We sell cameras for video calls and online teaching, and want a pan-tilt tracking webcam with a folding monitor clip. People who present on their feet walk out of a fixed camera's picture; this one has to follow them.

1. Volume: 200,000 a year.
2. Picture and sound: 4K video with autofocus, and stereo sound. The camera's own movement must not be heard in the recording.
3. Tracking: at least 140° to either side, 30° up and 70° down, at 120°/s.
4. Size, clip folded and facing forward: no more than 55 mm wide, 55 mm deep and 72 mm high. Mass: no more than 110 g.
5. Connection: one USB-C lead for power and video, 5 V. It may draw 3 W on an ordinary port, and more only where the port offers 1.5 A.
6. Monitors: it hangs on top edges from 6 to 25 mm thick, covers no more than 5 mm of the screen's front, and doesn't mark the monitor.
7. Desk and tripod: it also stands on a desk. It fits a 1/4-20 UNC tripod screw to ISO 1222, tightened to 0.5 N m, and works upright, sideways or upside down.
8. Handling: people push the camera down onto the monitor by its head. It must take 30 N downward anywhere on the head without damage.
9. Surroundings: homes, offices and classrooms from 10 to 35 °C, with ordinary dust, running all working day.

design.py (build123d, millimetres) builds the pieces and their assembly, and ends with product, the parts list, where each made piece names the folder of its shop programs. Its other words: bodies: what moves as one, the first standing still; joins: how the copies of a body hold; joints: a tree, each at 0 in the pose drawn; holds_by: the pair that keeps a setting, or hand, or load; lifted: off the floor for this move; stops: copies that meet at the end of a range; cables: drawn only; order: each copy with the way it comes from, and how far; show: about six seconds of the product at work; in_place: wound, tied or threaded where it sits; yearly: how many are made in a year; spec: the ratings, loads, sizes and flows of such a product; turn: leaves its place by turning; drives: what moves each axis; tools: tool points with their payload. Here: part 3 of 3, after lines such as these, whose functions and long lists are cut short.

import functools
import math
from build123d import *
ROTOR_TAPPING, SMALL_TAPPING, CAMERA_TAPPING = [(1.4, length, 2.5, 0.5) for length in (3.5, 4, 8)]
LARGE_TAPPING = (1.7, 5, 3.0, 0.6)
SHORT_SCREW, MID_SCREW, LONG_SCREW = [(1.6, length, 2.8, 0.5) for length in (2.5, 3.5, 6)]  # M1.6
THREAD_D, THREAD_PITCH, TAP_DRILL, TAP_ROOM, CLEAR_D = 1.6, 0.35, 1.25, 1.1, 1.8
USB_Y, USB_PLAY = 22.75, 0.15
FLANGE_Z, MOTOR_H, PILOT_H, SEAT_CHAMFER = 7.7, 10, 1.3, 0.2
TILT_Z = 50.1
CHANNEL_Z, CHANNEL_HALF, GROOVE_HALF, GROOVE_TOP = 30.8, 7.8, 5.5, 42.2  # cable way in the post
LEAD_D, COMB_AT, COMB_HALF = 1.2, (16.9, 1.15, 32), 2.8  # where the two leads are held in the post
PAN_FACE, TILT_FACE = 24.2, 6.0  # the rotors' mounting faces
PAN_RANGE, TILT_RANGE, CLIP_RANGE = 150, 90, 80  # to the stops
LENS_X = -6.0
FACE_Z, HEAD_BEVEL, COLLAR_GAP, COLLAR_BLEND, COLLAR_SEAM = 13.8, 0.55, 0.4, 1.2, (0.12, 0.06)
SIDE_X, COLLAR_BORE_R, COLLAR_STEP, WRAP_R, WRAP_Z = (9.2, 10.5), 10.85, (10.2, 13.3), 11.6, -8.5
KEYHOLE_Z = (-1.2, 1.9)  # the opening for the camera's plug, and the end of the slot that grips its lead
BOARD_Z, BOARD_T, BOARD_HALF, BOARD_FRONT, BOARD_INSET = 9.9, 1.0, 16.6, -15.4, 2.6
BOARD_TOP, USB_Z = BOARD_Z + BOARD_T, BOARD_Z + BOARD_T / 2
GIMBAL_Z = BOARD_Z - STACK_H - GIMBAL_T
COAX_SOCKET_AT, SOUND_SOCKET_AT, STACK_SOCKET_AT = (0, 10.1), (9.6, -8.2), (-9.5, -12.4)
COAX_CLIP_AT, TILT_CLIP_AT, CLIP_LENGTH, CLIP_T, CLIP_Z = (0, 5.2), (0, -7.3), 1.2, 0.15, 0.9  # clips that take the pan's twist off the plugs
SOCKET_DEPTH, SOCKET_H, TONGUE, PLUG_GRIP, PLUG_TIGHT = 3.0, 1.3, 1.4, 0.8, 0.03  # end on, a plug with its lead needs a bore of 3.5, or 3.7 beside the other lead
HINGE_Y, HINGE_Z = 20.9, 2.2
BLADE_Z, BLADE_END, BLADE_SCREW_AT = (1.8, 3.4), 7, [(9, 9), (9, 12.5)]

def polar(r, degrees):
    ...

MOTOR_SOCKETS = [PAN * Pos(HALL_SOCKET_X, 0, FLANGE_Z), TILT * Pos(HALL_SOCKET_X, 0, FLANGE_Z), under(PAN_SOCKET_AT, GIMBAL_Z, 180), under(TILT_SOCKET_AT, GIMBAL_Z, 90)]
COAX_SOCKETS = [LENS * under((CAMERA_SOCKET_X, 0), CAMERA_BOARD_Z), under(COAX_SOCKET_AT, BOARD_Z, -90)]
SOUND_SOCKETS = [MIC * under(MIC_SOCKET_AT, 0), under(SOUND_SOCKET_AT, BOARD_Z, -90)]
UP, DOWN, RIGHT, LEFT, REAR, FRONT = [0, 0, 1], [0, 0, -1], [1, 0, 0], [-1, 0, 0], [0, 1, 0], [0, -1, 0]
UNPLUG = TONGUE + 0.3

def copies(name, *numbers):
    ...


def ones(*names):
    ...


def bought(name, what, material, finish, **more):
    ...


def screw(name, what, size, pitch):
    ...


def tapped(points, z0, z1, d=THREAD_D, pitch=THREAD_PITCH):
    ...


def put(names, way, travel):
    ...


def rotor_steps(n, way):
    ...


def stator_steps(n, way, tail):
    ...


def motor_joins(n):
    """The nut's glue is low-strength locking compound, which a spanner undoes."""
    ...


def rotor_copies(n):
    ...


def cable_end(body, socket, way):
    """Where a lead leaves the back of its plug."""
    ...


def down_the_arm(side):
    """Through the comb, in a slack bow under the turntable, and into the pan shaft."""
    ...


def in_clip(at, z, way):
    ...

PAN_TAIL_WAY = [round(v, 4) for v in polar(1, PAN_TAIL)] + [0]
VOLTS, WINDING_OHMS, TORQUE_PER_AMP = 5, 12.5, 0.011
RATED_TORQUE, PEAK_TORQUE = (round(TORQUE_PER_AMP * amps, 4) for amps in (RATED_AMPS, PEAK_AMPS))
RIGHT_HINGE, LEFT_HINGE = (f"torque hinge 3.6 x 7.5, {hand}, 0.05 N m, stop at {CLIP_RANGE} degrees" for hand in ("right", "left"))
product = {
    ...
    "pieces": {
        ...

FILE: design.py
        **bought("Sound plug", "keyed wire-to-board plug, 4 ways, pitch 0.6, 0.5 A", "PA6", "white plastic", grams=0.02),
        **bought("Coax socket", "micro-coaxial socket, 20 ways, pitch 0.4, 0.3 A", "steel", "stainless steel", grams=0.08),
        **bought("Coax plug", "keyed micro-coaxial plug, 20 ways, pitch 0.4, 0.3 A", "steel", "brass", grams=0.08),
        **bought("Stack socket", "board-to-board socket, 12 ways, pitch 0.6, 0.5 A", "PA6", "black plastic", grams=0.03),
        **bought("Stack header", "board-to-board header, 12 ways, pitch 0.6, 0.5 A", "PA6", "black plastic", grams=0.02),
        **bought("Module socket", "board-to-board socket, 24 ways, pitch 0.4, 0.3 A", "PA6", "black plastic", grams=0.02),
        **bought("Cable clip", "surface-mount cable clip for a lead of 1.2, tinned", "phosphor bronze", "steel", grams=0.01),
        **bought("Board spacer", "surface-mount spacer 3 x 1.8 x 1.5, tinned brass", "brass", "brass", grams=0.06),
        **bought("Right hinge band", RIGHT_HINGE, "steel", "blackened steel", grams=0.6),
        **bought("Right hinge pin", RIGHT_HINGE, "steel", "blackened steel", grams=0.8, threads=tapped(BLADE_SCREW_AT, *BLADE_Z)),
        **bought("Left hinge band", LEFT_HINGE, "steel", "blackened steel", grams=0.6),
        **bought("Left hinge pin", LEFT_HINGE, "steel", "blackened steel", grams=0.8, threads=tapped([(-x, y) for x, y in BLADE_SCREW_AT], *BLADE_Z)),
        **screw("Rotor screw", "thread-forming screw for plastics ", ROTOR_TAPPING, -0.45),
        **screw("Camera screw", "thread-forming screw for plastics ", CAMERA_TAPPING, -0.45),
        **screw("Small tapping screw", "thread-forming screw for plastics ", SMALL_TAPPING, -0.45),
        **screw("Large tapping screw", "thread-forming screw for plastics ", LARGE_TAPPING, -0.5),
        **screw("Short screw", "precision screw M", SHORT_SCREW, THREAD_PITCH),
        **screw("Mid screw", "precision screw M", MID_SCREW, THREAD_PITCH),
        **screw("Long screw", "precision screw M", LONG_SCREW, THREAD_PITCH),
    },
    "bodies": {
        "base": ones("Base shell"),
        "arm": ones("Arm", "Lower cover", "Channel cover", "End cap") + rotor_copies(1) + copies("Large tapping screw", 5, 6, 7) + copies("Mid screw", 4, 5, 6) + copies("Bearing outer", 3, 4)
        + [f"{name}-2" for name in ("Motor seat", "Bearing spacer", "Stator core", "Stator winding", "Hall board", "Motor socket", "Motor plug")],
        "head": ones("Head shell", "Rear cover", "Face ring", "Lens surround", "Cover glass", "Light guide", "Lens gasket", "Camera module", "Lens barrel", "Front lens", "Camera board",
                     "Module socket", "Heat plate", "Head filler", "Counterweight", "Coax socket", "Coax plug")
        + rotor_copies(2) + copies("Thermal pad", 2) + copies("Camera screw", 1, 2) + copies("Small tapping screw", 1, 2) + copies("Mid screw", 9),
        "leaf": ones("Clip leaf", "Leaf pad", "Foot pad", "Tripod insert", "Right hinge pin", "Left hinge pin") + copies("Short screw", 1, 2, 3, 4),
    },

    "joins": [
        *motor_joins(1), *motor_joins(2),
        *[[part, "Main board-1", "solder"] for part in ones("USB socket", "Processor", "Shield can", "Stack socket", "Cable clip") + copies("Board spacer", 1, 2) + ["Coax socket-2", "Sound socket-2"]],
        *[[part, "Gimbal board-1", "solder"] for part in ones("Stack header") + copies("Motor socket", 3, 4) + ["Cable clip-2"]],
        *[[part, "Camera board-1", "solder"] for part in ones("Module socket", "Coax socket")],
        ["Camera module-1", "Camera board-1", "glue"],  # on heat-conducting tape, after the board has been reflowed
        ["Sound socket-1", "Microphone board-1", "solder"],
        # Plugs hold by a friction lock, and a bead of peelable silicone over each relieves its wires; they pull out by hand
        *[[f"{kind} plug-{n}", f"{kind} socket-{n}", "press"] for kind, count in (("Motor", 4), ("Coax", 2), ("Sound", 2)) for n in range(1, count + 1)],
        *[[f"Microphone mesh-{n}", other, "glue"] for n in (1, 2) for other in ("Microphone board-1", f"Microphone boot-{n}")],
        ["Lip pad-1", "Bottom cover-1", "glue"], ["Leaf pad-1", "Clip leaf-1", "glue"], ["Foot pad-1", "Clip leaf-1", "glue"], ["Tripod insert-1", "Clip leaf-1", "overmould"],
        ["Thermal pad-1", "Processor-1", "glue"], ["Thermal pad-2", "Camera board-1", "glue"],  # they only cling by their tack, and are squeezed
        *[[filler, "Adapter plate-1", "glue"] for filler in copies("Fin filler", 1, 2, 3)], ["Head filler-1", "Heat plate-1", "glue"],  # it cures where it is dispensed
        # The covers of arm and head and the glass carry no load; they sit on die-cut adhesive tape 1 wide or more, and are lifted warm for service
        ["Channel cover-1", "Arm-1", "glue"], ["End cap-1", "Arm-1", "glue"], ["Rear cover-1", "Head shell-1", "glue"], ["Cover glass-1", "Lens surround-1", "glue"],
        ["Light guide-1", "Lens surround-1", "glue"], ["Lens gasket-1", "Camera module-1", "glue"],
    ],
    # The controller tracks over 140 degrees each way in pan, and from 30 up to 70 down in tilt; asleep, the head looks straight down.
    # The Hall signals repeat every 60 degrees, so at power-up each axis finds its zero by running gently to a stop.
    "joints": [
        {"name": "pan", "type": "hinge", "on": "base", "moves": "arm", "at": [0, 0, PAN_FACE - MOTOR_H / 2], "axis": UP, "range": [-PAN_RANGE, PAN_RANGE]},
        {"name": "tilt", "type": "hinge", "on": "arm", "moves": "head", "at": [TILT_FACE + MOTOR_H / 2, 0, TILT_Z], "axis": LEFT, "range": [-TILT_RANGE, TILT_RANGE]},
        {"name": "clip", "type": "hinge", "on": "base", "moves": "leaf", "at": [0, HINGE_Y, HINGE_Z], "axis": RIGHT, "range": [0, CLIP_RANGE], "lifted": True,
         "holds_by": ones("Right hinge band", "Right hinge pin")},  # the left hinge holds and stops the leaf just as much
    ],
    "stops": [
        *[{"joint": "pan", "at": at, "between": ones("Lower cover", "Adapter plate")} for at in (-PAN_RANGE, PAN_RANGE)],
        *[{"joint": "tilt", "at": at, "between": ones("Head shell", "Arm")} for at in (-TILT_RANGE, TILT_RANGE)],
        {"joint": "clip", "at": CLIP_RANGE, "between": ones("Right hinge pin", "Right hinge band")},
    ],
    "drives": [{"joint": joint, "by": [f"Stator core-{n}", f"Rotor magnet-{n}"], "rated": RATED_TORQUE, "peak": PEAK_TORQUE, "speed": 120, "brake": False} for n, joint in ((1, "pan"), (2, "tilt"))],
    "tools": [{"on": "Cover glass-1", "at": [LENS_X, -FACE_Z, TILT_Z], "payload_kg": 0}],  # it carries only its own camera
    # Inlet: 5 V from the USB-C socket, past surge clamps and a 1.5 A fuse. The processor reads both configuration lines and tells the gimbal what the port offers:
    # 0.6 A in all on a plain port, which leaves 0.16 A for the drives (one at 2.7 mN m, or both at 1.9); 1.02 A with both drives at peak on a port of 1.5 A or more.
    # Main board: 3.3 V, 0.58 A (0.41 A of the 5 V); from that 0.9 V, 0.9 A (processor core) and 1.8 V, 0.15 A (its memory and the camera link).
    # Gimbal board: 5 V through a soft-start switch that limits at 0.7 A, so that a stalled or shorted drive can't drop the video; from that 3.3 V, 30 mA.
    # Pan motor, 0.33 A peak in the winding (0.29 A of the 5 V): driver U2 on the gimbal board; its two Hall sensors and its thermistor, 3.3 V: analogue inputs of U1; all by the pan lead.
    # Tilt motor, the same: driver U3; its Hall sensors and thermistor: analogue inputs of U1; all by the tilt lead, down the arm and through the pan shaft.
    # Camera board, 3.3 V, 0.16 A by the coaxial bundle through both shafts: it makes 2.8 V, 1.8 V and 1.1 V for the camera, and feeds focus, inertial sensor and status lamp.
    # Two microphones, 3.3 V, 2 mA: the processor, by the sound lead. No brake, fan or stop button: unplugging cuts the drives.
    # Each twisting length is clamped at both ends and has a slack bow: keyhole to comb for the tilt, comb to board clips for the pan.
    "cables": [
        {"d": LEAD_D, "finish": "dark grey rubber", "through": [
            cable_end("head", COAX_SOCKETS[0], RIGHT), ["head", [LENS_X + sum(SIDE_X) / 2, -KEYHOLE_Z[1], TILT_Z], [1, 0.15, 0]], ["head", [9, -0.9, TILT_Z + 0.3], [1, 0.15, 0.1]],
            ["arm", [15.7, -0.3, TILT_Z + 1.2], [1, 0.1, 0]], ["arm", [19.6, 1.4, TILT_Z - 2.6], [0, 0.35, -1]], ["arm", [18.2, 2.2, GROOVE_TOP - 0.6], [-0.3, -0.1, -1]], *down_the_arm(1),
            ["base", [0, 0.7, 12.8], DOWN], in_clip((0, COAX_CLIP_AT[1] - CLIP_LENGTH / 2), BOARD_Z, REAR), cable_end("base", COAX_SOCKETS[1], REAR)]},
        {"d": LEAD_D, "finish": "red rubber", "through": [
            cable_end("arm", MOTOR_SOCKETS[1], DOWN), *down_the_arm(-1),
            ["base", [0, -0.7, 12.8], DOWN], in_clip((0, TILT_CLIP_AT[1] + CLIP_LENGTH / 2), GIMBAL_Z, FRONT), cable_end("base", MOTOR_SOCKETS[3], FRONT)]},
        {"d": LEAD_D, "finish": "red rubber", "through": [
            cable_end("base", MOTOR_SOCKETS[0], PAN_TAIL_WAY), ["base", [-16.6, 1.7, 14.5], [-0.6, -0.65, -0.45]], ["base", [-17.9, -3.9, 10.4], [0.1, -0.75, -0.65]], cable_end("base", MOTOR_SOCKETS[2], RIGHT)]},
        {"d": 0.8, "finish": "white rubber", "through": [
            cable_end("base", SOUND_SOCKETS[0], RIGHT), ["base", [SOUND_SOCKET_AT[0], -15.2, BOARD_Z - SOCKET_H / 2], REAR], cable_end("base", SOUND_SOCKETS[1], REAR)]},
    ],
    "order": [
        {"put": ones("Base shell")},
        {"group": "microphones", "steps": [{"put": ones("Microphone board")}, put("Sound socket-1", REAR, 5), {"put": ["Sound plug-1"], "path": [[UNPLUG, 0, 0], [0, 5, 0]]},
                                           put(copies("Microphone mesh", 1, 2), FRONT, 5), put(copies("Microphone boot", 1, 2), FRONT, 5)]},
        put("@microphones", DOWN, 25),
        {"group": "chassis", "steps": [
            {"put": ones("Adapter plate")}, put("Microphone spring-1", UP, 12), put("Short screw-5", UP, 12),
            stator_steps(1, DOWN, PAN_TAIL_WAY), put("@stator 1", UP, 12), put(copies("Mid screw", 1, 2, 3), DOWN, 10)]},
        put("@chassis", DOWN, 28), put(copies("Large tapping screw", 1, 2, 3, 4), DOWN, 25), {"put": copies("Fin filler", 1, 2, 3), "in_place": "poured"},
        {"group": "gimbal", "steps": [
            {"put": ones("Arm")}, stator_steps(2, RIGHT, DOWN), put("@stator 2", LEFT, 20), put(copies("Mid screw", 4, 5, 6), RIGHT, 10),
            # Both leads are now pressed into the post's comb and fixed there with silicone; the camera's plug waits outside the drum.
            put("Channel cover-1", LEFT, 6),
            {"group": "head", "steps": [
                {"put": ones("Head shell")}, rotor_steps(2, RIGHT), put("@rotor 2", RIGHT, 12), put(copies("Rotor screw", 4, 5, 6), RIGHT, 15),
                {"group": "camera", "steps": [
                    {"put": ones("Camera board")}, put("Module socket-1", FRONT, 5), put("Coax socket-1", REAR, 5), put(ones("Camera module", "Lens barrel", "Front lens"), FRONT, 10),
                    put("Lens gasket-1", FRONT, 10), put("Thermal pad-2", REAR, 5)]},
                put("@camera", REAR, 28), put("Face ring-1", FRONT, 8),
                {"group": "surround", "steps": [{"put": ones("Lens surround")}, put("Light guide-1", REAR, 6)]},
                put("@surround", FRONT, 14), put(copies("Camera screw", 1, 2), REAR, 28), put("Cover glass-1", FRONT, 6)]},
            put("@head", LEFT, 25), put("Shaft nut-2", RIGHT, 10),
            # The camera's plug is passed end on through the tilt shaft and the keyhole.
            {"put": ["Coax plug-1"], "path": [[UNPLUG, 0, 0], [0, 20, 0]]},
            {"group": "heat plate", "steps": [{"put": ones("Heat plate")}, put("Counterweight-1", RIGHT, 15), put("Mid screw-9", REAR, 8)]},
            put("@heat plate", REAR, 20), put(copies("Small tapping screw", 1, 2), REAR, 25), {"put": ones("Head filler"), "in_place": "poured"}, put("Rear cover-1", REAR, 6),
            put("End cap-1", RIGHT, 6),
            # The two lower plugs are passed end on through the pan shaft, one after the other, and later through its nut and the main board's slot.
            rotor_steps(1, DOWN), put("@rotor 1", DOWN, 12), put(copies("Rotor screw", 1, 2, 3), DOWN, 15),
            put("Lower cover-1", DOWN, 12), put(copies("Large tapping screw", 5, 6, 7), DOWN, 12)]},
        put("@gimbal", UP, 18), put("Shaft nut-1", DOWN, 20),
        {"group": "main board", "steps": [
            {"put": ones("Main board")}, put(ones("USB socket", "Processor"), UP, 6), put("Shield can-1", UP, 5),
            put(ones("Stack socket", "Cable clip") + copies("Board spacer", 1, 2) + ["Coax socket-2", "Sound socket-2"], DOWN, 5), put("Thermal pad-1", UP, 5)]},
        # The board hangs nose down while its socket enters the window, and then swings up onto the posts.
        {"put": ["@main board"], "turn": {"at": [0, USB_Y, USB_Z], "axis": RIGHT, "angle": 1.5}, "path": [[0, -1.75, 0], [0, 0, -20]]}, put(copies("Mid screw", 7, 8), DOWN, 18),
        *[{"put": [plug], "path": [[0, -UNPLUG, 0], [0, 0, -15]]} for plug in ("Coax plug-2", "Sound plug-2")],
        {"group": "gimbal board", "steps": [{"put": ones("Gimbal board")}, put("Stack header-1", UP, 5), put(copies("Motor socket", 3, 4) + ["Cable clip-2"], DOWN, 5)]},
        put("@gimbal board", DOWN, 15), put("Long screw-2", DOWN, 18),
        # The pan motor's plug slides in over the seat of the left screw, so that screw follows it.
        {"put": ["Motor plug-3"], "path": [[-UNPLUG, 0, 0], [0, 0, -12]]}, put("Long screw-1", DOWN, 18), {"put": ["Motor plug-4"], "path": [[0, UNPLUG, 0], [0, 0, -12]]},
        put("Bottom cover-1", DOWN, 12), put(copies("Long screw", 3, 4, 5, 6), DOWN, 14), put("Lip pad-1", DOWN, 8),
        put(ones("Right hinge band", "Right hinge pin"), DOWN, 8), put(ones("Left hinge band", "Left hinge pin"), DOWN, 8), put(copies("Small tapping screw", 3, 4, 5, 6), DOWN, 12),
        {"group": "leaf", "steps": [{"put": ones("Tripod insert")}, put("Clip leaf-1", DOWN, 6)]},  # the leaf is moulded round its insert
        {"put": ["@leaf"], "path": [[0, 0, -8]]}, put(copies("Short screw", 1, 2, 3, 4), DOWN, 8), put("Foot pad-1", DOWN, 5),
        # The leaf's pad covers the hinges' blades: it is stuck on last, with the leaf opened to its stop, and is folded in with it.
        {"put": ["Leaf pad-1"], "turn": {"at": [0, HINGE_Y, HINGE_Z], "axis": RIGHT, "angle": CLIP_RANGE}, "path": [[0, *polar(6, 90 + CLIP_RANGE)], [0, 0, -10]]},
    ],
    "show": [
        {"move": {"tilt": -TILT_RANGE}, "seconds": 0.9}, {"move": {"tilt": 10}, "seconds": 0.9}, {"move": {"pan": -80, "tilt": 30}, "seconds": 1.1},
        {"move": {"pan": 90, "tilt": -15}, "seconds": 2.0}, {"move": {"pan": 0, "tilt": 0}, "seconds": 1.1},
    ],
    "spec": {"size": [48.37, 46.46, 64.2], "grams": 91.4, "volts": VOLTS, "watts": 3, "mates": [["Tripod insert-1", "1/4-20"]],
             "loads": [{"on": "Head shell-1", "newtons": 30, "way": DOWN}]},  # a hand that presses the camera onto a monitor
}
